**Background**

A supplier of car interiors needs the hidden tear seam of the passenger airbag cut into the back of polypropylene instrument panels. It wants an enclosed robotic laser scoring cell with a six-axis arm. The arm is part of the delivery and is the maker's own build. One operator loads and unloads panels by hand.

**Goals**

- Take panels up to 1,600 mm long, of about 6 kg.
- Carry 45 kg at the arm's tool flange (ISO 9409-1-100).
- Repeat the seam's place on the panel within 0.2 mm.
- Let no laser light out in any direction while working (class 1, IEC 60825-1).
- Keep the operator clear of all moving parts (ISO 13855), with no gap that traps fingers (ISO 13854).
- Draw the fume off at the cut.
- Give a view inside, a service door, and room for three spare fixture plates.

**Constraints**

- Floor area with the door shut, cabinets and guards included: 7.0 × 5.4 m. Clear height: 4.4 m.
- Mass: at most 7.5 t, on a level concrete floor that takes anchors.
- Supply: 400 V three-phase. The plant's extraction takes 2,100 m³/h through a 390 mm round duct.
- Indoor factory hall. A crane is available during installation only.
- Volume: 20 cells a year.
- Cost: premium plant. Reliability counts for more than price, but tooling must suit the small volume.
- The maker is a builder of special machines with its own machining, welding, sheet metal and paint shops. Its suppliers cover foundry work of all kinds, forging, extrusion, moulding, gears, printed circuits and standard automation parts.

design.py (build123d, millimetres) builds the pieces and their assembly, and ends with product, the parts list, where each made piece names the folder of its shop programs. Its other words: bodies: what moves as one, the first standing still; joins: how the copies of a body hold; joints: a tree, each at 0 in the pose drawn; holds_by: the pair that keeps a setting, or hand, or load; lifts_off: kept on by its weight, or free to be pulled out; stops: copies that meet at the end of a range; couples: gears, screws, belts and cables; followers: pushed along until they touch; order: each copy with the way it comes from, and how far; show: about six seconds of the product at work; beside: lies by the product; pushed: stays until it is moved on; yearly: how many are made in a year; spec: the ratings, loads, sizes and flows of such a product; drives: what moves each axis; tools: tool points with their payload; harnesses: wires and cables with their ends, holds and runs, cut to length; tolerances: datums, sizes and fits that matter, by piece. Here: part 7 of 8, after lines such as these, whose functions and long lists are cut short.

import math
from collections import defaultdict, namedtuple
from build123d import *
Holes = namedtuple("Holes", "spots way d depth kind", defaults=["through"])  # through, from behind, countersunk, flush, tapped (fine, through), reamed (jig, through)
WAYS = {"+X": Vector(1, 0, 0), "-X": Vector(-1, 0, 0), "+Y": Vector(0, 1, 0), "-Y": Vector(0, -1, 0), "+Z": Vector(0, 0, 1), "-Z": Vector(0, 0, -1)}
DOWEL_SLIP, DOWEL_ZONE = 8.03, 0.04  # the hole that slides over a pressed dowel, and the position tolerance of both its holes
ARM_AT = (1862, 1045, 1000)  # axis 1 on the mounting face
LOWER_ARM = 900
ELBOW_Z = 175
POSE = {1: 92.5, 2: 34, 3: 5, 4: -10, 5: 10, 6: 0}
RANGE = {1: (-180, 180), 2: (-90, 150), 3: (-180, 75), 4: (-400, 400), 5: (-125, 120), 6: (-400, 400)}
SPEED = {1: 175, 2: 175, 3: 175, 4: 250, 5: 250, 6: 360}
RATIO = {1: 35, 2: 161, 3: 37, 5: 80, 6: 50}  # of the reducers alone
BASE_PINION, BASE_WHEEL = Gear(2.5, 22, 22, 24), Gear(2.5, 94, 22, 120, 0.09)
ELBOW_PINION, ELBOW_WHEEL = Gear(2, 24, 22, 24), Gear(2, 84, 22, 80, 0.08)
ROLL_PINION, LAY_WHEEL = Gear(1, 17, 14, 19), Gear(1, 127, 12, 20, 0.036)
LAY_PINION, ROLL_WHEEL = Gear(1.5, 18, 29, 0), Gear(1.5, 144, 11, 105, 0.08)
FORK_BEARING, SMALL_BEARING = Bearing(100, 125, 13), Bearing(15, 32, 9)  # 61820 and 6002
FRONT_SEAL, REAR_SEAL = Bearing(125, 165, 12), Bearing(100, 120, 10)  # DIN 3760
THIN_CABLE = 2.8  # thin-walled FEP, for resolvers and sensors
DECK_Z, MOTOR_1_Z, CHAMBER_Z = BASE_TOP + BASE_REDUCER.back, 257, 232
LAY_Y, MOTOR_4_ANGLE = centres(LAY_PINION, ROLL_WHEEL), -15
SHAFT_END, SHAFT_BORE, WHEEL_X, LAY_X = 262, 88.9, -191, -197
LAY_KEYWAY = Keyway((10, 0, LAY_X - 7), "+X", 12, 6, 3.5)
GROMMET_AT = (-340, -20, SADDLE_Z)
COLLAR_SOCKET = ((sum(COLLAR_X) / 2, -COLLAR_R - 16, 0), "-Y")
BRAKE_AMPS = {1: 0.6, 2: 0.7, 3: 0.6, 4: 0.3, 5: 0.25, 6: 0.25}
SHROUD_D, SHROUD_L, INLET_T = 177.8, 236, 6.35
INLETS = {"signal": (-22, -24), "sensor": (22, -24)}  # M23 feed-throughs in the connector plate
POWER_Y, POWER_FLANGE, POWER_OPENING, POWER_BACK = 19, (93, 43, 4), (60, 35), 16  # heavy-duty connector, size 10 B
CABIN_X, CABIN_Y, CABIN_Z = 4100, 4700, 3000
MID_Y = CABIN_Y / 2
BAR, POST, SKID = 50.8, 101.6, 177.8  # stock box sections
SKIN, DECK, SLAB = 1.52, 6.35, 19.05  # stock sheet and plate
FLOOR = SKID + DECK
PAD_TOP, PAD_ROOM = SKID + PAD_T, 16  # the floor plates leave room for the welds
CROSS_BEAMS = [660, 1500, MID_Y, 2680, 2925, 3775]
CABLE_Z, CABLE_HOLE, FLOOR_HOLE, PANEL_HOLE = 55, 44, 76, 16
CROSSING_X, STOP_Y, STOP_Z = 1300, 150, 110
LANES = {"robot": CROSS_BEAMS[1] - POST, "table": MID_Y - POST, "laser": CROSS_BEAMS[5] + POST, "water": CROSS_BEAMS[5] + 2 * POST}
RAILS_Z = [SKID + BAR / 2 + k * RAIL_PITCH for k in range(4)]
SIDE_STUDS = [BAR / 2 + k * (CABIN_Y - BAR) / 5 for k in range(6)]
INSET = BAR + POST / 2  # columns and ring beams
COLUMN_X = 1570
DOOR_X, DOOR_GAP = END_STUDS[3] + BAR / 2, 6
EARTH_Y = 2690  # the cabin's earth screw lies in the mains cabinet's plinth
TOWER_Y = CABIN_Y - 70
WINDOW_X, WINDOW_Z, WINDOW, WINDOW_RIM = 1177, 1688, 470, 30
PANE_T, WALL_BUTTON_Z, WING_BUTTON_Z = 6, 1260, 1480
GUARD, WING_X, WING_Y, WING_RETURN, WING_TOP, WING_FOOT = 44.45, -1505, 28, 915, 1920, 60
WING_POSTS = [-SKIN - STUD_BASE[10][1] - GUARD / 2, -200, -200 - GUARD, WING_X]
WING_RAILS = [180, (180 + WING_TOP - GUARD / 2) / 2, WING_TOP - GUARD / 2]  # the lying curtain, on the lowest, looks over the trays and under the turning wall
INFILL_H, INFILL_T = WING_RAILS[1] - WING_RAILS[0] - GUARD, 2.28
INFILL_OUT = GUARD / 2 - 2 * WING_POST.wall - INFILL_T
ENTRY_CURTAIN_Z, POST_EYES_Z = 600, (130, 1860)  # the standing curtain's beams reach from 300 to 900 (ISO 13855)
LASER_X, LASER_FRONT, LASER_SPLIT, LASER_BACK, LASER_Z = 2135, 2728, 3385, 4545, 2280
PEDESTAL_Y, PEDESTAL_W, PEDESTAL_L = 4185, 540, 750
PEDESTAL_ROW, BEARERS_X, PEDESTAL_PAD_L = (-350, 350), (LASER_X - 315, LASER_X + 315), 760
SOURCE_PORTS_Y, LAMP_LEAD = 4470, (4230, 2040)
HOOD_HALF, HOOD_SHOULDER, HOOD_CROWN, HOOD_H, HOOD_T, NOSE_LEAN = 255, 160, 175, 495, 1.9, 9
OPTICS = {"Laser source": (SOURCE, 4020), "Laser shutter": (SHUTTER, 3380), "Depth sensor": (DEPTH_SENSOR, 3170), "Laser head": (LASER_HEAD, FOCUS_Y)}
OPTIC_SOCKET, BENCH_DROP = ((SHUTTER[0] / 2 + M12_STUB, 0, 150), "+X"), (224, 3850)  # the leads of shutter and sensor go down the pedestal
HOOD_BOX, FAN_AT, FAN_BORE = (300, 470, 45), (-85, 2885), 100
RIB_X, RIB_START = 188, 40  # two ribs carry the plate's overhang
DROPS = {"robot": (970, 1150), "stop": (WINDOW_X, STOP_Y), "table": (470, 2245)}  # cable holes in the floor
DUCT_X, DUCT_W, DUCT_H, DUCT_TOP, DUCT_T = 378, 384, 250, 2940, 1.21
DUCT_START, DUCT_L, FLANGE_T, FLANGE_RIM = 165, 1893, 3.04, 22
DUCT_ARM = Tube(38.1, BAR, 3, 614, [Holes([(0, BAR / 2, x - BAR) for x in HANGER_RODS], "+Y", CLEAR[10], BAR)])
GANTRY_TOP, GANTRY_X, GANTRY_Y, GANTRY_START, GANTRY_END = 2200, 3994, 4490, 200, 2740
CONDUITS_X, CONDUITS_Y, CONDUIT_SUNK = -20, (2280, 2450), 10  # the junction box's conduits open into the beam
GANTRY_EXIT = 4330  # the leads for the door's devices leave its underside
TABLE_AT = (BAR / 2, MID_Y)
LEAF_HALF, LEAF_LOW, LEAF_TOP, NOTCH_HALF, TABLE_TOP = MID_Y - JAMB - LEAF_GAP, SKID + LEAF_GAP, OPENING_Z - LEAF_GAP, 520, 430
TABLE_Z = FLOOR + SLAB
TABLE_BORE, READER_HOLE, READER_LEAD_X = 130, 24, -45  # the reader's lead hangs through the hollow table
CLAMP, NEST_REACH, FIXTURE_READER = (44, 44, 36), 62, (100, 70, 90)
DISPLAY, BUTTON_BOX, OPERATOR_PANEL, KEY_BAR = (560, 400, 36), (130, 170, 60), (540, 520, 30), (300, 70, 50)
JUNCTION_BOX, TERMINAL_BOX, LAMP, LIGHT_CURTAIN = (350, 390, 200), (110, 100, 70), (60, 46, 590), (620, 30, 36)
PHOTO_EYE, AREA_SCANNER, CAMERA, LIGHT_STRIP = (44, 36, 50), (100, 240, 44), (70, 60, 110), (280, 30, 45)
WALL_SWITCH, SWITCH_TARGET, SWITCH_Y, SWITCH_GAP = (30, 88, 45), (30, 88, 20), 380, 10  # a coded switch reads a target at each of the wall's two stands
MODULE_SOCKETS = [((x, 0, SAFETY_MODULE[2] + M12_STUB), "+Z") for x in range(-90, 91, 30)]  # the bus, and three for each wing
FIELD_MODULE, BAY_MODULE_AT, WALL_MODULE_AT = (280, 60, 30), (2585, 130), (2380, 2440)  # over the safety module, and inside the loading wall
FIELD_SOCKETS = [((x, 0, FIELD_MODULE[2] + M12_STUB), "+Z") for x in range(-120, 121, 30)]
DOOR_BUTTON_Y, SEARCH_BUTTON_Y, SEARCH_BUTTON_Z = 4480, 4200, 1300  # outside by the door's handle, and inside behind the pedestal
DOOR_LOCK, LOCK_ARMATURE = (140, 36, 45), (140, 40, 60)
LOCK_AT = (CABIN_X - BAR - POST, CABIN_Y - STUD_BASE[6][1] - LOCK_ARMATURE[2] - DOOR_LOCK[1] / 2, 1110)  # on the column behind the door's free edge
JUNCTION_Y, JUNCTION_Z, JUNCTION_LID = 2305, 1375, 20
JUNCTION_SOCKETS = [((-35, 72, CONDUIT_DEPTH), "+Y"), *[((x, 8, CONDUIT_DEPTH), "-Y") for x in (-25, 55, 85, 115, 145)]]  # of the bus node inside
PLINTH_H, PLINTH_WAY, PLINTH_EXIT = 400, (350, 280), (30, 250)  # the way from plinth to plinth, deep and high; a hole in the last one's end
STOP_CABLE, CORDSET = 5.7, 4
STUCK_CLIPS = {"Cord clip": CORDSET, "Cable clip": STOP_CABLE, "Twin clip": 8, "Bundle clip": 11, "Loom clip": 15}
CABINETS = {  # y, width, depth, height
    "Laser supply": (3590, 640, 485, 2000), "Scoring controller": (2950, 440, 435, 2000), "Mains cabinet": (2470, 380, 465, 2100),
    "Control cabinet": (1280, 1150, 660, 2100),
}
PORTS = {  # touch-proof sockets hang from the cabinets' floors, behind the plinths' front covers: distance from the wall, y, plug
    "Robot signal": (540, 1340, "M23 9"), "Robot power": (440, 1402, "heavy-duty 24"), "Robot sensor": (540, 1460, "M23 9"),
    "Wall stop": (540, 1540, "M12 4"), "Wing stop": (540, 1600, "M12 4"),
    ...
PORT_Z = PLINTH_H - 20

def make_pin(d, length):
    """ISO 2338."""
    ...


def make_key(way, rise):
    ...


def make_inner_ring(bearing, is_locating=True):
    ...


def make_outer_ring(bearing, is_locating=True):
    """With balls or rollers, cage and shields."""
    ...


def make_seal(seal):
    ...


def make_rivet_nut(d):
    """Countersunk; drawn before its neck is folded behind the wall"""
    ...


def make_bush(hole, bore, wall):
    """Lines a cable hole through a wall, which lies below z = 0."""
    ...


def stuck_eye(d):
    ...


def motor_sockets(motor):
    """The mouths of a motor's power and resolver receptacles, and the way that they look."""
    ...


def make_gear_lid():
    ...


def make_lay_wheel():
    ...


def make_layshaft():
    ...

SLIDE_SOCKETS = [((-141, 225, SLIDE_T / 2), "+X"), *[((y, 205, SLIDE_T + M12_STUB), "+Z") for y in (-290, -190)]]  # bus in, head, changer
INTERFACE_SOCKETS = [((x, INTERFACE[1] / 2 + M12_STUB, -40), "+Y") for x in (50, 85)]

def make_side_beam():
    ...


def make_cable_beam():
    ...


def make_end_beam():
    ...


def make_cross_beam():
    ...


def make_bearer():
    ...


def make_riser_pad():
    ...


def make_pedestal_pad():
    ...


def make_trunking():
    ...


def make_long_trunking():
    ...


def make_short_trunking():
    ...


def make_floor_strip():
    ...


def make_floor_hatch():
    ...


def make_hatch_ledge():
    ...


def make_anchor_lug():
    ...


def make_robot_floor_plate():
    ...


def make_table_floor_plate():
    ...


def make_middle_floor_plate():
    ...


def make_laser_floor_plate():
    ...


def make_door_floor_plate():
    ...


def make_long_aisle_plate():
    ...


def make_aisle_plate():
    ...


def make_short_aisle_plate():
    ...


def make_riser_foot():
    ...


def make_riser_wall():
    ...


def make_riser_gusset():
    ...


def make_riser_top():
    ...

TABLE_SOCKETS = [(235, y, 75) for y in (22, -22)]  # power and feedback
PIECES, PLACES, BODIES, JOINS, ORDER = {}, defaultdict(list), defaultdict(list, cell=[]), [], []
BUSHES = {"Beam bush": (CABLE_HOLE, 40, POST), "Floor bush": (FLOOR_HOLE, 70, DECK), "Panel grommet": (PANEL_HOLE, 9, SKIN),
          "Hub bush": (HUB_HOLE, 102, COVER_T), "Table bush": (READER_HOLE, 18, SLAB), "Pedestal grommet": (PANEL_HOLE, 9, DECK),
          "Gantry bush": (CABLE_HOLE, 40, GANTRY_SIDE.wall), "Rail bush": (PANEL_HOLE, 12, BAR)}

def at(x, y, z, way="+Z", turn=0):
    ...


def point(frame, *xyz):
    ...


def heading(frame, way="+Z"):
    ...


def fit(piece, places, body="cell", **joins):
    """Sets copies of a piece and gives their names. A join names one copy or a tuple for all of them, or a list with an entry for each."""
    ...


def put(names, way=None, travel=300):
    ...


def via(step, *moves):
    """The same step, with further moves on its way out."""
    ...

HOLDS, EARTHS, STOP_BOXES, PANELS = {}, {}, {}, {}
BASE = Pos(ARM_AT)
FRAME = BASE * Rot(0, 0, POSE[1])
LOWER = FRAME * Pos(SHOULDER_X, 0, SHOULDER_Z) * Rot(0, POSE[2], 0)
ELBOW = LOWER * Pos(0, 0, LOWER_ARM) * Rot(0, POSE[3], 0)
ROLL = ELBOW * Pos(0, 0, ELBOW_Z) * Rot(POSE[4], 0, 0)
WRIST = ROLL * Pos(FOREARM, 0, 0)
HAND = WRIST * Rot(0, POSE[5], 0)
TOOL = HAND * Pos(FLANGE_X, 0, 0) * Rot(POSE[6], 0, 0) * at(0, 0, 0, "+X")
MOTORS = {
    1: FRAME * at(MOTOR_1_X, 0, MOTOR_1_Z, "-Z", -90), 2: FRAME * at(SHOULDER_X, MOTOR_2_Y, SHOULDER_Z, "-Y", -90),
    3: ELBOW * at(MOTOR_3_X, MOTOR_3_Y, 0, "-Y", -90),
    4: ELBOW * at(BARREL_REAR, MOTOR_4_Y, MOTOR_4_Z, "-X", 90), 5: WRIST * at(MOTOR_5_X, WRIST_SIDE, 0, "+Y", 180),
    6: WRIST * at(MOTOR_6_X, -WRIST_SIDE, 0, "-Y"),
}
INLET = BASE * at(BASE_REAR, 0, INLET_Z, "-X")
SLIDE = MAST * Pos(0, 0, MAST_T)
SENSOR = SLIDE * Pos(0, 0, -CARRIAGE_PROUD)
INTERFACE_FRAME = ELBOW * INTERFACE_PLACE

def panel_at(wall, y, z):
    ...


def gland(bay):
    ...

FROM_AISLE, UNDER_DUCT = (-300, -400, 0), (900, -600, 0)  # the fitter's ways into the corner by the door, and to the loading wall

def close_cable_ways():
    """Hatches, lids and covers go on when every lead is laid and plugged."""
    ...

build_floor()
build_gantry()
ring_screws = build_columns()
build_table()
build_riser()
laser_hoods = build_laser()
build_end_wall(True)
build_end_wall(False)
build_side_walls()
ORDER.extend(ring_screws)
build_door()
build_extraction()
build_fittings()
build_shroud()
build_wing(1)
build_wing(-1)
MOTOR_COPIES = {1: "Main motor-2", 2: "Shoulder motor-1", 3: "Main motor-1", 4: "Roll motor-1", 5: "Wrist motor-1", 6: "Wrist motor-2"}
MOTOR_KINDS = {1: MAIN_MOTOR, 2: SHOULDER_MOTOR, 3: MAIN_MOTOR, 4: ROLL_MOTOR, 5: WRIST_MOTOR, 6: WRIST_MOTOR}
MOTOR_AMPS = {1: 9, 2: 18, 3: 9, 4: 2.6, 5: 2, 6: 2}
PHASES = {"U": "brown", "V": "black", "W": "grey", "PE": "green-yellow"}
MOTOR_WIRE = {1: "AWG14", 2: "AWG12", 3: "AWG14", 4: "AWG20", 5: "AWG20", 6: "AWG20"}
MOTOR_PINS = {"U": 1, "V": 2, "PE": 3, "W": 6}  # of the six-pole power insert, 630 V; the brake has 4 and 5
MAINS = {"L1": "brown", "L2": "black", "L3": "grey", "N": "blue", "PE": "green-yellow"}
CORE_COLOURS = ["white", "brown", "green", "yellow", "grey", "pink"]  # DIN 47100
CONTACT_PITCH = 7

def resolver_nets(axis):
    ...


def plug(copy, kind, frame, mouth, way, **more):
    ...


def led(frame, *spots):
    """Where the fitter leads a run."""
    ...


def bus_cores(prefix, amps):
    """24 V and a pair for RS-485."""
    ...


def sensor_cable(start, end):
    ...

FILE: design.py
def resolver_cable(axis):
    first = (axis - 1) % 3
    cores = [[net, str(6 * first + pin), str(pin), CORE_COLOURS[pin - 1], 0.03] for pin, net in enumerate(resolver_nets(axis), 1)]
    return {"kind": "6x0.09 screened robot cable", "d": THIN_CABLE, "from": "arm resolvers" if axis < 4 else "wrist resolvers", "to": f"r{axis}",
            "cores": [*cores, ["GND", str(19 + first), "8", "screen", 0]]}


def motor_wires(axis):
    power = [[phase + str(axis) * (phase != "PE"), f"power.{4 * axis - 4 + pin}", f"m{axis}.{MOTOR_PINS[phase]}", f"{MOTOR_WIRE[axis]} PTFE 600 V {colour}",
              MOTOR_AMPS[axis] * (phase != "PE")]
             for pin, (phase, colour) in enumerate(PHASES.items(), 1)]
    return [*power, [f"BRAKE{axis}", f"brakes.{axis}", f"m{axis}.4", "AWG24 PTFE red", BRAKE_AMPS[axis]],
            ["GND", f"brakes.{axis + 6}", f"m{axis}.5", "AWG24 PTFE blue", BRAKE_AMPS[axis]]]


def motor_plugs(axis):
    *mouths, way = motor_sockets(MOTOR_KINDS[axis])
    kinds = ("M23 6", "M12 8") if axis < 5 else ("Mini-Fit 2x3", "Micro-Fit 2x4")
    return {f"{end}{axis}": plug(MOTOR_COPIES[axis], kind, MOTORS[axis], mouth, way, row=heading(MOTORS[axis], "+X"), keyed="by a numbered sleeve")
            for end, kind, mouth in zip("mr", kinds, mouths)}


def motor_runs(hold, axis, lengths, way):
    """The power and the resolver leads part at their last clip."""
    return [[hold, length, *way, f"{end}{axis}"] for end, length in zip("mr", lengths)]


def feed_through(name):
    return plug(f"Feed-through-{list(INLETS).index(name) + 1}", "M23 9", INLET, (*INLETS[name], INLET_T - 22), "-Z", keyed="by the insert's coding")


POWER_PINS = {str(k + 1): point(INLET, (k // 4 - 2.5) * CONTACT_PITCH, POWER_Y + (k % 4 - 1.5) * CONTACT_PITCH, INLET_T - POWER_BACK) for k in range(24)}
POWER_PINS |= {name: point(INLET, x, POWER_Y, INLET_T - POWER_BACK) for name, x in (("25", -26), ("26", 26))}  # PE terminals
# Through axes 1, 3 and 4 the wires lie loose and greased, with no braid, so that each twists by itself; they are clamped untwisted at the middle of the
# axis's range. The thickest bear 640 degrees a metre; the stretches along the axes ask 630 (180 in 285 mm), 480 (128 in 267) and 600 (400 in 665).
TWISTING = [("base", "deck"), ("base", "drum"), ("base", "frame"), ("high", "elbow"), ("cap", "wrist")]
ARM_RUNS = [
    ["power", 195, *led(BASE, (-300, -45, 55)), "base earth"],
    ["low", 150, *led(LOWER, (-8, -165, 375), (-19, -130, 385)), "arm earth"],
    ["power", 220, *led(BASE, (-300, 0, 48)), "base"],
    ["sensor", 190, *led(BASE, (-285, -18, 85), (-245, -5, 45)), "base"],
    ["brakes", 280, *led(BASE, (-362, 68, 70), (-330, 60, 25), (-260, 20, 28)), "base"],
    ["arm resolvers", 245, *led(BASE, (-325, -45, 80), (-295, -50, 35), (-245, -12, 32)), "base"],
    ["wrist resolvers", 235, *led(BASE, (-325, 45, 80), (-295, 50, 45), (-245, 12, 38)), "base"],
    ["base", 575, *led(BASE, (-60, 0, 30), (0, 0, 90)), *led(FRAME, (-8, 8, 260), (-10, 35, 315), (-35, 90, 302)), "deck"],
    *motor_runs("deck", 1, (120, 145), led(FRAME, (-130, 88, 305))),
    ["base", 620, *led(BASE, (-60, 0, 30), (0, 0, 90)), *led(FRAME, (8, 8, 260), (5, 30, 315), (15, 100, 318)), "drum"],
    *motor_runs("drum", 2, (215, 245), led(FRAME, (158, 168, 358))),
    ["base", 775, *led(BASE, (-60, 0, 30), (0, 0, 90)), *led(FRAME, (0, -8, 255), (-5, -45, 315), (-15, -130, 305), (5, -235, 272)), "frame"],
    ["frame", 615, *led(FRAME, (150, -295, 370), (175, -262, 470)), *led(LOWER, (0, -185, 70), (0, -172, 150)), "low"],
    ["low", 325, "high"],
    ["high", 590, *led(LOWER, (0, -240, 800), (0, -215, 890), (0, -130, LOWER_ARM)), *led(ELBOW, (0, -70, 0), (0, -10, 0), (-15, 52, 12)), "elbow"],
    *motor_runs("elbow", 3, (390, 425), led(ELBOW, (-105, 64, 8), (-108, 55, -40), (-50, 35, -84), (40, 8, -88), (95, 18, -84))),
    *motor_runs("elbow", 4, (265, 295), led(ELBOW, (-105, 78, 26), (-118, 125, 55), (-100, 172, 80), (-60, 191, 87))),
    ["elbow", 295, *led(ELBOW, (-108, 62, 6), (-115, 56, -60), (-72, 52, -150)), "interface in"],
    ["elbow", 265, *led(ELBOW, (-140, 95, 35), (-215, 122, 40), (-255, 105, 52)), "cap"],
    ["interface out", 460, *led(ELBOW, (-42, 56, -110), (-80, 95, -15), (-140, 126, 34), (-220, 128, 36), (-258, 105, 50)), "cap"],
    ["cap", 930, *led(ELBOW, (-262, 35, 135), (-225, 5, 170), (0, 0, ELBOW_Z)), *led(ROLL, (280, 0, 0), (440, -4, 36)), "wrist"],
    *motor_runs("wrist", 6, (235, 240), led(WRIST, (-370, 30, 58), (-350, 85, 30), (-368, 85, -12))),
    *motor_runs("wrist", 5, (290, 295), led(WRIST, (-330, -25, 56), (-280, -80, 38), (-248, -88, -8))),
    ["wrist", 120, *led(WRIST, (-360, -15, 55)), "crown"],
    ["crown", 205, *led(WRIST, (-348, -22, 165), (-385, -50, 215)), "slide"],
]
CHANGER_HARNESS = {
    "name": "Tool changer", "after": "Lead clip-1",
    "ends": {"slide": plug("Sensor slide-1", "M12 4", SLIDE, *SLIDE_SOCKETS[2], keyed="by the lead's length and a marker"),
             "collar": plug("Changer collar-1", "M12 4", HAND, *COLLAR_SOCKET)},
    "holds": {"side": HOLDS.pop("side")},
    "runs": [["slide", 300, "side"], ["side", 350, *led(WRIST, (-30, -215, 15)), *led(HAND, (90, -225, 0)), "collar"]],
    "cables": [sensor_cable("slide", "collar")],
}
ARM_HARNESS = {
    "name": "Arm", "after": "@sensor",
    "ends": {
        "power": plug("Power socket-1", "spring", INLET, (0, POWER_Y, INLET_T - POWER_BACK), "-Z", pins=POWER_PINS), "sensor": feed_through("sensor"),
        "base earth": EARTHS["base"], "arm earth": EARTHS["lower arm"],
        "brakes": {"board": "Brake board-1", "ref": "J2"},
        "arm resolvers": {"board": "Measuring board-1", "ref": "J2", "keyed": "by the lead's length and a marker"},
        "wrist resolvers": {"board": "Measuring board-1", "ref": "J3", "keyed": "by the lead's length and a marker"},
        **{name: end for axis in POSE for name, end in motor_plugs(axis).items()},
        "interface in": plug("Interface box-1", "M12 4", INTERFACE_FRAME, *INTERFACE_SOCKETS[0], keyed="female", exit=heading(ELBOW)),
        "interface out": plug("Interface box-1", "M12 4", INTERFACE_FRAME, *INTERFACE_SOCKETS[1], keyed="male", exit=heading(ELBOW)),
        "slide": plug("Sensor slide-1", "M12 4", SLIDE, *SLIDE_SOCKETS[0], fitted_in_place=True),
    },
    "holds": {**HOLDS, "crown": {"by": "Grommet-1", "at": point(WRIST, GROMMET_AT), "along": heading(WRIST)}},
    "runs": [run if (run[0], run[-1]) in TWISTING or {run[0], run[-1]} & {"sensor", "interface in", "interface out", "crown"} else {"via": run, "cover": "braid"}
             for run in ARM_RUNS],
    "wires": [*[wire for axis in POSE for wire in motor_wires(axis)], *[["PE", f"power.{pin}", f"{link} earth.1", "AWG14 PTFE 600 V green-yellow"]
            for pin, link in ((25, "base"), (26, "arm"))]],
    "cables": [*map(resolver_cable, POSE), sensor_cable("sensor", "interface in"), sensor_cable("interface out", "slide")],
}
BOARD_HARNESS = {
    "name": "Boards", "after": "@sensor",
    "ends": {"signal": feed_through("signal"), "brake": {"board": "Brake board-1", "ref": "J1"}, "measure": {"board": "Measuring board-1", "ref": "J1"}},
    "runs": [["signal", 240, *led(BASE, (-290, 10, 95), (-310, -50, 70), (-360, -72, 85)), "brake"],
             {"via": ["signal", 230, *led(BASE, (-280, 15, 105), (-275, -50, 90), (-315, -70, 100)), "measure"], "cover": "twisted"}],
    "wires": [["RELEASE", "signal.1", "brake.1", "AWG20 red", 2.7], ["LIFT", "signal.2", "brake.2", "AWG20 orange", 2.7],
              ["GND", "signal.3", "brake.3", "AWG20 blue", 2.7],
              ["+24V", "signal.4", "measure.1", "AWG24 red", 0.3], ["GND", "signal.5", "measure.2", "AWG24 blue", 0.3],
              ["BUS_A", "signal.6", "measure.3", "AWG24 green", 0.05], ["BUS_B", "signal.7", "measure.4", "AWG24 yellow", 0.05]],
}
HEAD_HARNESS = {
    "name": "Sensor head", "after": "@sensor",
    "ends": {"slide": plug("Sensor slide-1", "M12 4", SLIDE, *SLIDE_SOCKETS[1], keyed="by the lead's length and a marker"),
             "head": plug("Sensor head-1", "lead", SENSOR, (-495, 245, 40), "+Z")},
    "runs": [["slide", 305, *led(SLIDE, (-390, 225, 150)), "head"]],
    "cables": [sensor_cable("slide", "head")],
}


# Free lengths between ends and holds, in the order of each harness's runs
FREE_LENGTHS = {
    "Robot power": [5180], "Robot signal": [5225], "Robot sensor": [5275], "Table": [4920], "Table feedback": [4665], "Bay safety": [5170], "Bay bus": [5395],
    "Wall switch": [4885, 215], "Fixture reader": [595], "Shutter": [5000, 390], "Depth sensor": [5510, 610], "Purge fan": [5585, 620, 775],
    "Laser lamp": [5050], "Pedestal stop": [5480], "Laser": [4730], "Water flow": [4775], "Water return": [4770], "Wall stop": [5375, 495, 170],
    "Wing stop": [6080, 515, 515, 335, 570, 570, 365, 455, 260], "Door stop": [2865, 550, 205], "Door lock": [3090, 445, 170], "Cabin bus": [890, 395, 410],
    "Display": [315], "Bay camera": [275], "Control mains": [375], "Scoring mains": [430], "Laser mains": [515], "Interlock": [2070], "Trigger": [1155],
    "Gate": [600], "Cabin earth": [460],
    "Wing 1": [615, 650, 685, 790, 825, 855, 890, 2037, 245, 315, 435, 425, 290, 355, 465, 215, 725, 660, 365, 210, 490, 470, 650, 650, 255, 390, 395, 150, 605, 280],
    "Wing 2": [515, 485, 450, 350, 335, 330, 2040, 245, 315, 435, 425, 295, 355, 465, 215, 495, 365, 205, 490, 470, 650, 650, 255, 225],
    "Door devices": [180, 160, 150, 145, 2860, 205, 355, 320, 220, 275, 385, 240, 580, 545, 310, 335],
    "Wall bus": [3285, 620, 620, 620, 315, 350, 725, 710, 775, 775, 600],
    "Wall devices": [470, 435, 445, 365, 370, 310, 430, 620, 620, 290, 360, 620, 290, 485, 485, 765, 410, 680, 470, 225],
}


def harness(name, ends, runs, holds=None, after="Control cabinet-1", **conductors):
    """Sets the free lengths into the runs, and braids the trunks. One that has clips is laid as soon as the last of them is on."""
    lengths = iter(FREE_LENGTHS[name])
    runs = [[item for spot in run[:-1] for item in ([spot, next(lengths)] if isinstance(spot, str) else [spot])] + run[-1:] for run in runs]
    runs = [run if run[0] in ends or run[-1] in ends else {"via": run, "cover": "braid"} for run in runs]
    return {"name": name, "after": ORDER[-1]["put"][0] if holds else after, "ends": ends, "holds": holds or {}, "runs": runs, **conductors}


def port(name):
    x, y, kind = PORTS[name]
    cabinet = next(cabinet for cabinet, (start, width, *_) in CABINETS.items() if start < y < start + width)
    return plug(f"{cabinet}-1", kind, Pos(), (CABIN_X + x, y, PORT_Z), "-Z", row=(0, 1, 0), keyed="by its coding and a marker", fitted_in_place=True)


def device_end(copy, mouth, way, kind="lead"):
    """A device's own lead, or a plug in its socket; mouth and way are in the device's coordinates."""
    piece, number = copy.rsplit("-", 1)
    return plug(copy, kind, PLACES[piece][int(number) - 1], mouth, way, **{} if kind == "lead" else {"keyed": "by a marker", "fitted_in_place": True})


def stuck_clips(clips, size="Cable clip", letter="c", away=()):
    """Sticks clips on and gives their holds; each is (host, foot, way, turn)."""
    holds = {}
    for k, (host, foot, out, turn) in enumerate(clips, 1):
        place = at(*foot, out, turn)
        ORDER.append(via(put(fit(size, place, glue=host), out, 30), *away))
        holds[f"{letter}{k}"] = {"by": ORDER[-1]["put"][0], "at": point(place, stuck_eye(STUCK_CLIPS[size])), "along": heading(place, "+Y")}
    return holds


def one_cable(name, start, way, end, cable, holds=None):
    return harness(name, {"start": start, "unit": end}, [["start", *way, "unit"]], holds, cables=[{**cable, "from": "start", "to": "unit"}])


def through_plinths(name, x, z, end):
    """From a port along the row of plinths, at x from the wall."""
    return [(CABIN_X + x, y, z) for y in (PORTS[name][1] + 200, end)]


def floor_cable(name, lane, offset, way, end, cable, holds=None, first=()):
    """A cable from a cabinet's plinth along a lane. offset: its place in the trunking; way: the rest of its run; first: its way through the plinths."""
    y, z = LANES[lane] + offset[0], CABLE_Z + offset[1]
    trunking = [*[(x, y, z) for x in (CABIN_X + 60, CABIN_X, CABIN_X - POST)], *[(x, y + 2 * offset[0], z) for x in (3800, 2700)]]
    return one_cable(name, port(name) | {word: end[word] for word in ("amps",) if word in end}, [*first, *trunking, *way], end, cable, holds)


def robot_cable(name, offset, end, cable):
    y, z, up = LANES["robot"] + offset[0], CABLE_Z + offset[1], Vector(*DROPS["robot"]) + Vector(offset[1], offset[0])
    way = [(1400, y + offset[0], z), (1120, y - 70, z), up + Vector(0, 0, FLOOR), (up.X, ARM_AT[1] + 40 + offset[0], 900), Vector(end["at"]) - Vector(260, 0, 10)]
    return floor_cable(name, "robot", offset, way, end, cable)


def pedestal_cable(name, offset, way, end, cable, holds=None, first=(), lane="laser"):
    """Through the bearer and up the well."""
    y, z = LANES[lane] + offset[0], CABLE_Z + offset[1]
    well = [(BEARERS_X[1] + BAR, y, z), (BEARERS_X[1] - BAR, y, z), (LASER_X + 90 + 3 * offset[1], y + 50 + 2 * offset[0], PAD_TOP)]
    return floor_cable(name, lane, offset, [*well, *way], end, cable, holds, first)


def cordset(amps):
    return {"kind": "ready-made sensor cordset", "d": CORDSET, "amps": amps}


def hybrid_cable(amps):
    """Ethernet and 24 V under one jacket."""
    return {"kind": "ready-made screened hybrid cable", "d": STOP_CABLE, "amps": amps}


def safety_cable(name, *more):
    """Two channels of the safety relay, and further cores."""
    nets = ("A out", "A back", "B out", "B back", *more)
    return {"kind": "6x0.34 cable" if more else "4x0.5 cable", "d": STOP_CABLE,
            "cores": [[f"{name} {net}", str(pin), str(pin), CORE_COLOURS[pin - 1], 0.1 if pin < 5 else 0.6] for pin, net in enumerate(nets, 1)]}


def bus_cable(name):
    return {"kind": "4x0.34 screened cable", "d": STOP_CABLE, "cores": bus_cores(f"{name} ", 1.5)}


def mains_cable(name, size, d, amps):
    return {"kind": f"5x{size} cable 750 V", "d": d,
            "cores": [[f"{name} {net}", str(pin), str(pin), colour, amps * (pin < 4)] for pin, (net, colour) in enumerate(MAINS.items(), 1)]}


def cabinet_link(name, cable, x, z):
    """From one cabinet's plinth into another's, at x from the wall."""
    start, end = PORTS[f"{name} out"][1], PORTS[f"{name} in"][1]
    rows = (start + 170, end - 170) if end - start > 400 else [(start + end) / 2]
    return one_cable(name, port(f"{name} out"), [(CABIN_X + x, y, z) for y in rows], port(f"{name} in"), cable)

def star(name, devices, runs, holds):
    """Leads that run together from a module's sockets; each device is (socket, its own end, cable)."""
    ends = {key: end for device, (socket, own, _) in devices.items() for key, end in ((f"{device} port", socket), (device, own))}
    return harness(name, ends, runs, holds, cables=[{**cable, "from": f"{device} port", "to": device} for device, (*_, cable) in devices.items()])


def field_port(module, k):
    return device_end(f"Field module-{module}", *FIELD_SOCKETS[k], "M12 8")


def bay_harness(side):
    """From the two modules through a floor strip and along a wing's lowest rail. side: 1 by the window wall, -1 for the far wing."""
    k, inward, z = side < 0, "+Y" if side > 0 else "-Y", WING_RAILS[0]

    def spot(x, y, z):
        return x, MID_Y + side * (y - MID_Y), z

    def own_lead(copy, mouth, way):
        return plug(copy, "lead", Pos(), spot(*mouth), way)

    face, inner, outer, edge = WING_Y + GUARD / 2, WING_X + GUARD / 2, WING_X - INFILL_OUT, WING_RETURN + GUARD / 2
    first, second, last = (f"Wing post-{n + 5 * k}" for n in (1, 2, 5))
    eye_z, eye_x = (WING_RAILS[1], -735) if k else (WING_RAILS[2], -740)
    holds = stuck_clips([("Side beam-1", spot(0, 1850, 40), "-X", 90), (first, spot(WING_POSTS[1], face, z + 40), inward, 90)], "Loom clip", "b")
    holds |= stuck_clips([*[(f"Wing rail-{1 + 3 * k}", spot(x, WING_Y + 3, z + GUARD / 2), "+Z", 90) for x in (-500, -920, -1330)],
                          *[(f"Return rail-{1 + 3 * k}", spot(inner, y, z), "+X", 90) for y in (240, 580)]], "Bundle clip" if k else "Loom clip")
    holds |= stuck_clips([*[(second, spot(WING_POSTS[2], face, height), inward, 0) for height in ((400, 880) if k else (400, 1100, 1740))],
                          (f"Wing rail-{5 if k else 3}", spot(-520, face, eye_z), inward, 90)], "Cord clip", "r")
    holds |= stuck_clips([(last, spot(inner, WING_RETURN, height), "+X", 0) for height in (420, 1050, 1680)], "Cord clip", "p")
    guards = {"low": device_end(f"Light curtain-{2 + 2 * k}", (LIGHT_CURTAIN[0] / 2 - 90, -side * LIGHT_CURTAIN[1] / 2, 20), "+Y" if k else "-Y"),
              "entry": own_lead(f"Light curtain-{1 + 2 * k}", (WING_X + LIGHT_CURTAIN[1] / 2, WING_RETURN + GUARD, 320), "+X")}
    eyes = {"rail eye": own_lead(f"Photo eye-{1 + 3 * k}", (eye_x + PHOTO_EYE[0] / 2, face + 35, eye_z), "+X"),
            **{name: own_lead(f"Photo eye-{n + 3 * k}", (WING_X - GUARD / 2 - 30, WING_RETURN + PHOTO_EYE[1] / 2, height), inward)
               for n, name, height in zip((2, 3), ("foot eye", "head eye"), POST_EYES_Z)}}
    runs = [["b1", spot(-19, 1650, 40), spot(-19, 130, 40), spot(-24, 70, 44), spot(-75, 62, 95), spot(-130, 85, 185), "b2"], ["b2", spot(-350, face + 22, z + 75), "low"],
            ["b2", "c1", "c2", "c3", "c4", "c5"], ["c5", spot(inner + 60, WING_RETURN - 20, 280), "entry"],
            ["b2", *[hold for hold in holds if hold[0] == "r"], "rail eye"],
            ["c5", spot(inner + 10, edge - 10, POST_EYES_Z[0]), spot(WING_X - 10, edge + 30, POST_EYES_Z[0]), "foot eye"],
            ["c5", "p1", "p2", "p3", spot(inner, edge + 15, 1780), spot(WING_X - 25, edge + 35, POST_EYES_Z[1] - 15), "head eye"]]
    others = {name: (end, cordset(0.1)) for name, end in eyes.items()}
    if k:
        guards["scanner"] = device_end("Area scanner-1", (AREA_SCANNER[0] / 2, 150, 22), "+X")
        runs.append(["b2", spot(-255, face + 45, z + 10), spot(-245, face + 110, 140), "scanner"])
    else:
        holds |= stuck_clips([("Return infill-1", (outer, 700, 320), "-X", 0)], "Bundle clip", "j")
        holds |= stuck_clips([("Return infill-1", (outer, y, height), "-X", 0) for y, height in ((700, 700), (480, 850))], letter="k")
        guards["start"] = device_end("Key bar-1", (0, KEY_BAR[1] / 2, 15), "+Y")
        others["panel"] = (device_end("Operator panel-1", (-60, OPERATOR_PANEL[1] / 2, 18), "+Y"), hybrid_cable(1.5))
        runs += [["c5", (inner + 14, 670, z - 25), (WING_X, 695, z - 60), (WING_X - GUARD / 2 - 20, 700, z), "j1"], ["j1", "k1", "start"], ["j1", "k2", "panel"]]
    devices = {name: (device_end("Safety module-1", *socket, "M12 8"), end, safety_cable(f"Wing {1 + k} {name}", "24V", "0V"))
               for socket, (name, end) in zip(MODULE_SOCKETS[1 + 3 * k:], guards.items())}
    devices |= {name: (field_port(1, n), *lead) for n, (name, lead) in enumerate(others.items(), 2 + 4 * k)}
    gather = [(-150, 2700, 80)] if k else [(-150, 2200, 80), (-45, 2000, 55)]
    loom = star(f"Wing {1 + k}", devices, [*[[f"{name} port", *gather, "b1"] for name in devices], *runs], holds)
    loom["runs"][len(devices)]["dressed"] = True
    return loom


def door_harness():
    """From the junction box up a conduit and along inside the yellow beam; the lamp's lead crosses the door's hinge in a long upright loop."""
    x, y, under, middle = GANTRY_X + CONDUITS_X, CONDUITS_Y[1], GANTRY_TOP - POST, GANTRY_TOP - BAR
    holds = stuck_clips([("Gantry back-1", (3850, GANTRY_Y - 20, under), "-Z", 0)], "Bundle clip", "b", [FROM_AISLE])
    holds |= stuck_clips([("Column-6", (LOCK_AT[0], CABIN_Y - INSET, z), "-X", 0) for z in (2330, 2640)], away=[FROM_AISLE])
    holds |= stuck_clips([("Gantry back-1", (spot, GANTRY_Y + 25, under), "-Z", 90) for spot in (3620, 3250)], "Twin clip", "g", [FROM_AISLE])
    holds |= stuck_clips([("Hinge rebate-1", (DOOR_X, CABIN_Y - BAR - FLANGE_T, 1850), "-Y", 0), ("Door stile-1", (DOOR_X + 40, CABIN_Y - BAR, 1350), "-Y", 0),
                          ("Door rail-1", (3100, CABIN_Y - BAR, 1175), "-Y", 90)], "Cord clip", "d", [(300, -400, 0)])
    for hold in ("d2", "d3"):
        BODIES["cell"].remove(holds[hold]["by"])
        BODIES["door"].append(holds[hold]["by"])
    holds["neck"] = {"at": (x, y, JUNCTION_Z + JUNCTION_BOX[1] / 2 - 25), "along": (0, 0, 1)}
    leads = {"hinge strip": (device_end("Light strip-1", (0, 0, LIGHT_STRIP[2]), "+Z"), cordset(0.3)),
             "lock strip": (device_end("Light strip-2", (70, 0, LIGHT_STRIP[2]), "+Z"), cordset(0.3)),
             "lamp": (device_end("Lamp-2", (-LAMP[0] / 2, 0, 45), "-X"), cordset(0.8)),
             "camera": (device_end("Camera-2", (0, -CAMERA[1] / 2, 35), "-Y"), hybrid_cable(0.3))}
    devices = {name: (device_end("Junction box-1", *socket, "M12 8"), *lead) for socket, (name, lead) in zip(JUNCTION_SOCKETS[2:], leads.items())}
    runs = [*[[f"{name} port", "neck"] for name in devices],
            ["neck", (x, y, under), (x, y + 80, middle + 20), (GANTRY_X, GANTRY_EXIT - 90, middle + 10), (GANTRY_X, GANTRY_EXIT, under),
             (3920, GANTRY_EXIT + 10, under - 70), "b1"],
            ["b1", "lock strip"], ["b1", (3900, GANTRY_Y + 90, middle), "c1", "c2", "camera"], ["b1", (3780, GANTRY_Y + 45, under - 8), "g1", "g2"],
            ["g2", "hinge strip"], ["g2", (2920, GANTRY_Y + 100, 2030), "d1", "d2", "d3", "lamp"]]
    return star("Door devices", devices, runs, holds)


def wall_bus():
    """Up the other conduit, out of the yellow beam's open end, and along the upper rails of the window wall and the loading wall."""
    x, y, z = GANTRY_X + CONDUITS_X, CONDUITS_Y[0], RAILS_Z[2]
    holds = stuck_clips([*[("End rail-2", (spot, BAR, z), "+Y", 90) for spot in (3650, 3050, 2450, 1850)], ("Column-2", (COLUMN_X, BAR + POST, z), "+Y", 90),
                         *[("End rail-2", (spot, BAR, z), "+Y", 90) for spot in (1250, 550)]], away=[(0, 180, 0)])
    holds |= stuck_clips([("Side rail-3", (BAR, spot, z), "+X", 90) for spot in (450, 1200, 1950)], letter="s", away=[(800, 0, 0)])
    way = [(x, y, JUNCTION_Z + 200), (x, y, GANTRY_TOP - POST), (x, y - 80, GANTRY_TOP - 35), (x, GANTRY_START + 20, GANTRY_TOP - BAR),
           (x - 70, GANTRY_START - 28, GANTRY_TOP - BAR), *list(holds)[:7], (200, 200, z), *list(holds)[7:]]
    return one_cable("Wall bus", device_end("Junction box-1", *JUNCTION_SOCKETS[1], "M12 8"), way, field_port(2, 0), hybrid_cable(2), holds)


def wall_harness():
    """From the loading wall's module along a duct arm to the smoke sensors, and along the wall to the signal tower and the search button."""
    z, arm_z, rail_x, stud_y = WALL_MODULE_AT[1], DUCT_TOP - DUCT_H - BAR / 2, 1.5 * BAR + DUCT_ARM.length, SIDE_STUDS[3:5]
    studs = [next(f"Wall stud-{k}" for k, place in enumerate(PLACES["Wall stud"], 1) if place.position == Vector(BAR / 2, y, RAILS_Z[2] + BAR / 2)) for y in stud_y]
    holds = stuck_clips([(studs[0], (BAR, stud_y[0], z), "+X", 90)], "Bundle clip", "b")
    holds |= stuck_clips([("Duct arm-3", (x, stud_y[0] + DUCT_ARM.w / 2, arm_z), "+Y", 90) for x in (220, 520)], "Twin clip", "a", [(0, 0, -150), UNDER_DUCT])
    holds |= stuck_clips([("Duct rail-1", (rail_x, y, arm_z - BAR / 2 - 25), "-Z", 0) for y in (2600, 2000, 1400, 3080, 3680)], "Cord clip", "r")
    holds |= stuck_clips([(panel_at("loading", 3280, z), (0, 3280, z), "+X", 90), (studs[1], (BAR, stud_y[1], z), "+X", 90)], "Bundle clip", "w", [UNDER_DUCT])
    holds |= stuck_clips([(panel_at("loading", 4400, 2750), (0, 4400, 2750), "+X", 90)], "Cord clip", "t")
    holds |= stuck_clips([("Side rail-3", (BAR, SEARCH_BUTTON_Y, RAILS_Z[2]), "+X", 0),
                          (panel_at("loading", SEARCH_BUTTON_Y, 1600), (0, SEARCH_BUTTON_Y, 1600), "+X", 0)], letter="s", away=[UNDER_DUCT])
    tower_cable = {"kind": "4x0.25 cable", "d": CORDSET,
                   "cores": [[f"Tower {net}", str(pin), str(pin), CORE_COLOURS[pin - 1], 0.3] for pin, net in enumerate(("0V", "green", "amber", "red"), 1)]}
    leads = {**{f"smoke {k}": (device_end(f"Terminal box-{k}", (0, 40, 0), "-Z"), cordset(0.1)) for k in (1, 2)},
             "tower": (plug("Tower base-1", "spring", PLACES["Tower base"][0], (0, 0, 0), "-Z", row=(0, 1, 0), pitch=2.5), tower_cable),
             "search": (device_end(STOP_BOXES["search"], (0, BUTTON_BOX[1] / 2, 25), "+Y"), safety_cable("Search", "button", "24V"))}
    runs = [*[[f"{name} port", "b1"] for name in leads], ["b1", (90, stud_y[0] + 90, 2560), "a1", "a2"],
            ["a2", (640, stud_y[0] + 35, arm_z - 70), (rail_x, stud_y[0] - 50, arm_z - 75), "r1", "r2", "r3", (650, 1240, arm_z - 85), "smoke 1"],
            ["a2", (640, stud_y[0] + 80, arm_z - 60), "r4", "r5", (650, 3840, arm_z - 85), "smoke 2"],
            ["b1", "w1", "w2"], ["w2", "t1", (BAR / 2, TOWER_Y - 10, 2880), "tower"], ["w2", "s1", "s2", "search"]]
    return star("Wall devices", {name: (field_port(2, k), *lead) for k, (name, lead) in enumerate(leads.items(), 5)}, runs, holds)


def bench_cable(name, offset, onward, end, cable, holds, first=()):
    """Up the pedestal and through the optical plate."""
    x, y = LASER_X + BENCH_DROP[0] + offset[1] / 2, BENCH_DROP[1] + offset[0] / 2
    return pedestal_cable(name, offset, [(x - 60, y + 60, 1200), (x, y, LASER_Z - 100), (x, y, LASER_Z + SLAB + 15), *onward], end, cable, holds, first)


def optic_cable(name, piece, side, cable, first=()):
    x, top, unit = LASER_X + BENCH_DROP[0] + 13 * side, LASER_Z + SLAB, OPTICS[piece][1]
    return bench_cable(name, (-9, 10 * side), ["c1", (x, unit + 110, top + 110)], device_end(f"{piece}-1", *OPTIC_SOCKET, PORTS[name][2]), cable,
                       stuck_clips([("Optical plate-1", (x, BENCH_DROP[1] - 170, top), "+Z", 0)]), first)


def source_line(name, offset, x, kind, cable, lane):
    """To the underside of the source's rear end."""
    mouth = Vector(LASER_X + x, SOURCE_PORTS_Y, LASER_Z + SLAB)
    return pedestal_cable(name, offset, [(mouth.X, PEDESTAL_Y, 1000), mouth - Vector(0, 0, 300)], plug("Laser source-1", kind, Pos(), mouth, "-Z"), cable, lane=lane)


def stop_cable(name, offset, way, end, clips):
    y, z, x = LANES["robot"] + offset[0], CABLE_Z + offset[1], CROSSING_X + offset[1]
    holds = stuck_clips(clips)
    way = [(1400, y + 2 * offset[0], z), (x, y - 200, z), *[(x, CROSS_BEAMS[0] + side * POST, CABLE_Z) for side in (1, -1)], *way, *holds]
    return floor_cable(name, "robot", offset, way, end, safety_cable(name), holds)


RIB_FACE = LASER_X + RIB_X + SLAB / 2
CELL_CABLES = [
    robot_cable("Robot power", (3, -6),
                plug("Power socket-1", "heavy-duty 24", INLET, (0, POWER_Y, INLET_T + 28), "+Z", row=(0, 1, 0), amps=40, fitted_in_place=True),
                {"kind": "ready-made screened motor cable", "d": 18, "amps": 18}),
    *[robot_cable(f"Robot {name}", offset, {**feed_through(name), **plug(f"Feed-through-{k}", "M23 9", INLET, (*INLETS[name], INLET_T + 20), "+Z")},
                  {"kind": "ready-made screened signal cable", "d": 7, "amps": 3}) for k, name, offset in ((1, "signal", (-4, 12)), (2, "sensor", (9, 10)))],
    *[floor_cable(name, "table", offset, [*[(x, LANES["table"] + 3 * offset[0], CABLE_Z) for x in (1800, 800)],
                                          (DROPS["table"][0], DROPS["table"][1] + offset[0], FLOOR), (420, MID_Y - 30 + mouth[1], 268)],
                  plug("Table drive-1", PORTS[name][2], Pos(*TABLE_AT, TABLE_Z), mouth, "+X"), cable)
      for name, offset, mouth, cable in (("Table", (4, -5), TABLE_SOCKETS[0], {"kind": "ready-made screened motor cable", "d": 10, "amps": 4}),
                                         ("Table feedback", (-2, 2), TABLE_SOCKETS[1], {"kind": "ready-made screened signal cable", "d": 7, "amps": 0.1}))],
    *[floor_cable(name, "table", offset, [*[(x, LANES["table"] + offset[0], CABLE_Z) for x in (880, POST + 60, -60)], loop], end, cable)
      for name, offset, loop, end, cable in (
          ("Bay safety", (-11, 2), (-135, LANES["table"] + 45, 62), device_end("Safety module-1", *MODULE_SOCKETS[0], "M12 4"), bus_cable("Bay safety")),
          ("Bay bus", (9, 7), (-190, 2380, 120), field_port(1, 1) | {"amps": 6}, hybrid_cable(4)))],
    floor_cable("Wall switch", "table", (-6, 11), [(880, LANES["table"] - 18, 66), (640, LANES["table"] - 20, 70), (462, 2222, FLOOR), (440, 2150, FLOOR + 40), "c1"],
                device_end("Wall switch-1", (0, -WALL_SWITCH[1] / 2, 25), "-Y"), safety_cable("Wall switch", "24V", "0V"),
                stuck_clips([("Table floor plate-1", (200, MID_Y - SWITCH_Y, FLOOR), "+Z", 90)])),
    one_cable("Fixture reader", field_port(1, 0),
              [(-110, MID_Y + 50, 125), *led(Pos(*TABLE_AT), (READER_LEAD_X - 25, 0, 130), (READER_LEAD_X, 0, FLOOR), (0, 0, 300), (READER_LEAD_X, 0, TABLE_TOP))],
              device_end("Fixture reader-1", (0, -FIXTURE_READER[1] / 2, 60), "-Y"), cordset(0.2) | {"kind": "ready-made robot cable"}),
    optic_cable("Shutter", "Laser shutter", -1, safety_cable("Shutter", "coil", "0V")),
    optic_cable("Depth sensor", "Depth sensor", 1, bus_cable("Depth sensor"), through_plinths("Depth sensor", 150, 60, 3760)),
    bench_cable("Purge fan", (-12, 0), ["c1", "c2", (RIB_FACE + 12, 2920, LASER_Z + 135), (LASER_X + FAN_AT[0], FAN_AT[1], LASER_Z + HOOD_H - 60)],
                device_end("Purge fan-1", (0, 12, 150), "-Z"), cordset(1.5),
                stuck_clips([("Bench rib-2", (RIB_FACE, y, LASER_Z + SLAB + 55), "+X", 90) for y in (3600, 3000)], "Cord clip"),
                through_plinths("Purge fan", 170, 50, 3760)),
    pedestal_cable("Laser lamp", (0, 15), [(1960, LAMP_LEAD[0], 1800), (LASER_X - PEDESTAL_W / 2, *LAMP_LEAD)], device_end("Lamp-1", (0, -LAMP[1] / 2, 38), "-Y"),
                   cordset(0.8), first=through_plinths("Laser lamp", 190, 70, 3760)),
    pedestal_cable("Pedestal stop", (-1, -15), [(2290, PEDESTAL_Y, 1100)], device_end(STOP_BOXES["pedestal"], (0, 0, 0), "-Z"), safety_cable("Pedestal stop"),
                   first=through_plinths("Pedestal stop", 130, 30, 3760)),
    source_line("Laser", (7, 0), 0, "lead", {"kind": "ready-made laser supply cable", "d": 18, "amps": 33}, "laser"),
    *[source_line(name, (8 * side, 0), 28 * side, "fitting", {"kind": "PU hose 12x8", "d": 12}, "water") for name, side in (("Water flow", -1), ("Water return", 1))],
    stop_cable("Wall stop", (-8, 6), [(WINDOW_X + 30, 280, CABLE_Z), (*DROPS["stop"], FLOOR)], device_end(STOP_BOXES["window"], (0, 0, 0), "-Z"),
               [("Narrow panel-2", (WINDOW_X, 0, 650), "+Y", 0), ("End rail-1", (WINDOW_X, BAR, RAILS_Z[1]), "+Y", 0)]),
    stop_cable("Wing stop", (-11, -3), [(1000, 250, CABLE_Z), (POST + 40, STOP_Y, STOP_Z), (0, STOP_Y, STOP_Z), (-35, STOP_Y, 170)],
               device_end(STOP_BOXES["wing"], (0, -55, 0), "-Z"),
               [*[(panel_at("loading", STOP_Y, z), (-SKIN, STOP_Y, z), "-X", 0) for z in (280, 780, 1280)],
                ("Wing post-1", (WING_POSTS[1], WING_Y + GUARD / 2, WING_BUTTON_Z), "+Y", 90),
                *[("Wing infill-2", (x, WING_Y - INFILL_OUT, WING_BUTTON_Z), "+Y", 90) for x in (-750, -1300)],
                *[("Return infill-2", (WING_X - INFILL_OUT + INFILL_T, y, WING_BUTTON_Z), "+X", 90) for y in (260, 700)]]),
    one_cable("Door stop", port("Door stop"), [*through_plinths("Door stop", 90, 200, 3900), (CABIN_X + SKIN + PLINTH_EXIT[0], 4205, PLINTH_EXIT[1]), "c1", "c2"],
              device_end(STOP_BOXES["door"], (0, -BUTTON_BOX[1] / 2, 20), "-Y"), safety_cable("Door stop", "reset", "24V"),
              stuck_clips([("Gland panel-2", (CABIN_X + SKIN, DOOR_BUTTON_Y, z), "+X", 0) for z in (450, 980)])),
    one_cable("Door lock", port("Door lock"), [*through_plinths("Door lock", 120, 220, 4030), gland(4), (3990, 4350, 260), "c1", "c2"],
              plug("Door lock-1", "lead", Pos(LOCK_AT), (-28, 0, -DOOR_LOCK[0] / 2), "-Z"), safety_cable("Door lock", "coil", "0V"),
              stuck_clips([("Column-6", (LOCK_AT[0], CABIN_Y - INSET, z), "-X", 0) for z in (450, 880)], away=[FROM_AISLE])),
    one_cable("Cabin bus", port("Cabin bus") | {"amps": 6}, [gland(2) + Vector(120, -30, 0), gland(2), gland(2) + Vector(-50, 0, 70), "c1", "c2",
                                                             (GANTRY_X + CONDUITS_X, gland(2).Y, JUNCTION_Z - 220)],
              device_end("Junction box-1", *JUNCTION_SOCKETS[0], "M12 8") | {"amps": 6}, hybrid_cable(4),
              stuck_clips([("Gland panel-1", (CABIN_X, gland(2).Y, z), "-X", 0) for z in (520, 900)], away=[(-500, 0, 0)])),
    *[one_cable(name, field_port(2, k), [], device_end(copy, (0, 0, 0), "-Z"), hybrid_cable(amps))
      for name, k, copy, amps in (("Display", 3, "Display-1", 1.1), ("Bay camera", 2, "Camera-1", 0.3))],
    cabinet_link("Control mains", mains_cable("Control mains", 6, 17, 20), 310, 170), cabinet_link("Scoring mains", mains_cable("Scoring mains", 2.5, 13, 10), 310, 180),
    cabinet_link("Laser mains", mains_cable("Laser mains", 2.5, 13, 8), 310, 180), cabinet_link("Interlock", safety_cable("Interlock"), 250, 110),
    cabinet_link("Trigger", bus_cable("Trigger"), 220, 200), cabinet_link("Gate", bus_cable("Gate"), 240, 220),
    harness("Cabin earth", {"bar": plug("Mains cabinet-1", "screw", Pos(), (CABIN_X + 180, EARTH_Y, PLINTH_H), "-Z"), "cabin": EARTHS["cabin"]}, [["bar", "cabin"]],
            after=EARTHS["cabin"]["on"], wires=[["PE", "bar.1", "cabin.1", "10 mm2 green-yellow"]]),
]
HARNESSES = [ARM_HARNESS, BOARD_HARNESS, HEAD_HARNESS, CHANGER_HARNESS, *CELL_CABLES, bay_harness(1), bay_harness(-1), door_harness(), wall_bus(), wall_harness()]
close_cable_ways()
ORDER.extend(laser_hoods)


# ---------------------------------------------------------------- axes and drive trains


def hinge(name, on, moves, frame, way, xyz=(0, 0, 0)):
    return {"name": name, "type": "hinge", "on": on, "moves": moves, "at": point(frame, *xyz), "axis": heading(frame, way)}


LINKS = ["cell", "frame", "lower arm", "elbow", "forearm", "hand", "flange"]
AXES = [{**hinge(f"axis {k}", LINKS[k - 1], LINKS[k], frame, way), "range": [end - POSE[k] for end in RANGE[k]]}
        for k, (frame, way) in enumerate(((FRAME, "+Z"), (LOWER, "+Y"), (ELBOW, "+Y"), (ROLL, "+X"), (HAND, "+Y"), (TOOL, "+Z")), 1)]
SHAFTS = [
    *[hinge(f"rotor {k}", link, f"rotor {k}", MOTORS[k], "-Z") for k, link in enumerate(("frame", "frame", "elbow", "elbow", "forearm", "forearm"), 1)],
    hinge("input 1", "frame", "input 1", FRAME, "+Z", (0, 0, DECK_Z)), hinge("input 3", "elbow", "input 3", ELBOW, "+Y"),
    hinge("layshaft", "elbow", "layshaft", ELBOW, "+X", (LAY_X, LAY_Y, ELBOW_Z)), hinge("input 5", "forearm", "input 5", WRIST, "-Y"),
    hinge("cross shaft", "hand", "cross shaft", HAND, "+Y"), hinge("input 6", "hand", "input 6", HAND, "+X"),
]
COUPLES = [
    *[{"follows": shaft, "drive": f"axis {k}", "ratio": -RATIO[k], "between": [f"{name} reducer input-1", f"{name} reducer output-1"], "unit": True}
      for k, shaft, name in ((1, "input 1", "Base"), (2, "rotor 2", "Shoulder"), (3, "input 3", "Elbow"), (5, "input 5", "Bend"), (6, "input 6", "Turn"))],
    {"follows": "rotor 1", "drive": "input 1", "ratio": -BASE_WHEEL.teeth / BASE_PINION.teeth, "between": ["Base pinion-1", "Base wheel-1"]},
    {"follows": "rotor 3", "drive": "input 3", "ratio": -ELBOW_WHEEL.teeth / ELBOW_PINION.teeth, "between": ["Elbow pinion-1", "Elbow wheel-1"]},
    {"follows": "layshaft", "drive": "axis 4", "ratio": -ROLL_WHEEL.teeth / LAY_PINION.teeth, "between": ["Layshaft-1", "Roll wheel-1"]},
    {"follows": "rotor 4", "drive": "layshaft", "ratio": -LAY_WHEEL.teeth / ROLL_PINION.teeth, "between": ["Roll pinion-1", "Lay wheel-1"]},
    {"follows": "rotor 5", "drive": "input 5", "between": ["Pulley-1", "Pulley-2"], "belt": "Bend belt-1"},
    {"follows": "cross shaft", "drive": "input 6", "ratio": 1, "between": ["Mitre gear-2", "Mitre gear-1"]},
    # The belt of axis 6 runs on the forearm, so its motor also turns once for each turn of axis 5; the couple leaves that share out
    {"follows": "rotor 6", "drive": "cross shaft", "between": ["Pulley-3", "Pulley-4"], "belt": "Turn belt-1"},
]
# Rated and peak torque: the lesser of the reducer's rating and the motor's torque x ratio x efficiency.
DRIVES = [{"joint": f"axis {k}", "by": [f"{name} motor-{copy}", f"{name} rotor-{copy}"], "rated": rated, "peak": peak, "speed": SPEED[k], "brake": True}
          for k, (name, copy, rated, peak) in enumerate((("Main", 2, 1600, 4500), ("Shoulder", 1, 2900, 7800), ("Main", 1, 980, 2450),
                                                         ("Roll", 1, 180, 500), ("Wrist", 1, 153, 390), ("Wrist", 2, 95, 270)), 1)]
DRIVES[5]["with"] = "axis 5"

# Taught poses of the work cycle: degrees of axes 1 to 6 from the drawn pose
BEFORE_FIXTURE, AT_CHANGER = (25.2, 58.65, -27.47, -53.72, -90.93, 17.7), (27.95, 60.38, -32.24, -51.55, -88.63, 19.97)
NEAR_CHANGER, CLEAR_OF_WALL = (27.34, 59.96, -31.1, -52.02, -89.2, 19.44), (15.4, 25.9, 4.6, -63.3, -93.8, 19.6)
TURNED_OVER, BELOW_NOZZLE = (5, 10, 25, 10, -35, 177), (0.1, -3.2, 6.4, 13.9, -52.3, 177.1)
SCORE_LINE = [(0.1, -10, 0.2, 15.4, -39.3, 175.3), (0.3, -14.4, 7.3, 15.2, -42.1, 175.6), (8.4, -12.8, 5.7, 30.1, -43.5, 163.1),
              (7.8, -8.7, -1.8, 30.9, -40.2, 161.7)]
DOCK = [(1, BEFORE_FIXTURE), (0.2, NEAR_CHANGER), (0.3, AT_CHANGER), (0.3, NEAR_CHANGER), (0.2, BEFORE_FIXTURE)]  # seconds to each pose
CARRY = [(1, CLEAR_OF_WALL), (1, TURNED_OVER), (0.5, BELOW_NOZZLE)]


def arm_move(seconds, *angles):
    return {"move": {f"axis {k}": angle for k, angle in enumerate(angles, 1)}, "seconds": seconds}


def dowel_holes(cuts):
    """The tolerances of a piece's dowel holes; each pair is reamed in one set-up."""
    return {"features": [{"at": Vector(spot) - WAYS[cut.way] * cut.depth / 2, "d": cut.d, "size": "H7", "position": DOWEL_ZONE}
                         for cut in cuts if isinstance(cut, Holes) and cut.kind == "reamed" for spot in cut.spots]}


def copies(name, piece):
    return [place * piece for place in PLACES[name]]


if __name__ == "__main__":
    assembly = Compound(children=[
        *copies("Side beam", make_side_beam()),  # Side beam
        *copies("Cable beam", make_cable_beam()),  # Cable beam
        *copies("End beam", make_end_beam()),  # End beam
        *copies("Cross beam", make_cross_beam()),  # Cross beam
        *copies("Bearer", make_bearer()),  # Bearer
        *copies("Riser pad", make_riser_pad()),  # Riser pad
        *copies("Pedestal pad", make_pedestal_pad()),  # Pedestal pad
        *copies("Anchor lug", make_anchor_lug()),  # Anchor lug
        *copies("Rivet nut M10", make_rivet_nut(10)),  # Rivet nut M10
        *copies("Trunking", make_trunking()),  # Trunking
        *copies("Long trunking", make_long_trunking()),  # Long trunking
        *copies("Short trunking", make_short_trunking()),  # Short trunking
        *copies("Floor strip", make_floor_strip()),  # Floor strip
        *copies("Beam bush", make_bush(*BUSHES["Beam bush"])),  # Beam bush
        *copies("Rail bush", make_bush(*BUSHES["Rail bush"])),  # Rail bush
        *copies("Gantry bush", make_bush(*BUSHES["Gantry bush"])),  # Gantry bush
        *copies("Pedestal grommet", make_bush(*BUSHES["Pedestal grommet"])),  # Pedestal grommet
        *copies("Table bush", make_bush(*BUSHES["Table bush"])),  # Table bush
        *copies("Robot floor plate", make_robot_floor_plate()),  # Robot floor plate
        *copies("Table floor plate", make_table_floor_plate()),  # Table floor plate
        *copies("Middle floor plate", make_middle_floor_plate()),  # Middle floor plate
        *copies("Laser floor plate", make_laser_floor_plate()),  # Laser floor plate
        *copies("Door floor plate", make_door_floor_plate()),  # Door floor plate
        *copies("Long aisle plate", make_long_aisle_plate()),  # Long aisle plate
        *copies("Aisle plate", make_aisle_plate()),  # Aisle plate
        *copies("Short aisle plate", make_short_aisle_plate()),  # Short aisle plate
        *copies("Hatch ledge", make_hatch_ledge()),  # Hatch ledge
        *copies("Floor hatch", make_floor_hatch()),  # Floor hatch
        *copies("Floor bush", make_bush(*BUSHES["Floor bush"])),  # Floor bush
        *copies("Riser foot", make_riser_foot()),  # Riser foot
        *copies("Riser wall", make_riser_wall()),  # Riser wall
        *copies("Riser gusset", make_riser_gusset()),  # Riser gusset
        *copies("Riser top", make_riser_top()),  # Riser top
        *copies("Base dowel", make_pin(12, 30)),  # Base dowel
        *copies("Layshaft", make_layshaft()),  # Layshaft

        *copies("Lay key", make_key(LAY_KEYWAY, 2.5)),  # Lay key
        *copies("Lay wheel", make_lay_wheel()),  # Lay wheel
        *copies("Gear lid", make_gear_lid()),  # Gear lid
        *copies("Rear seal", make_seal(REAR_SEAL)),  # Rear seal
        *copies("Small bearing outer", make_outer_ring(SMALL_BEARING)),  # Small bearing outer
        *copies("Small bearing inner", make_inner_ring(SMALL_BEARING)),  # Small bearing inner
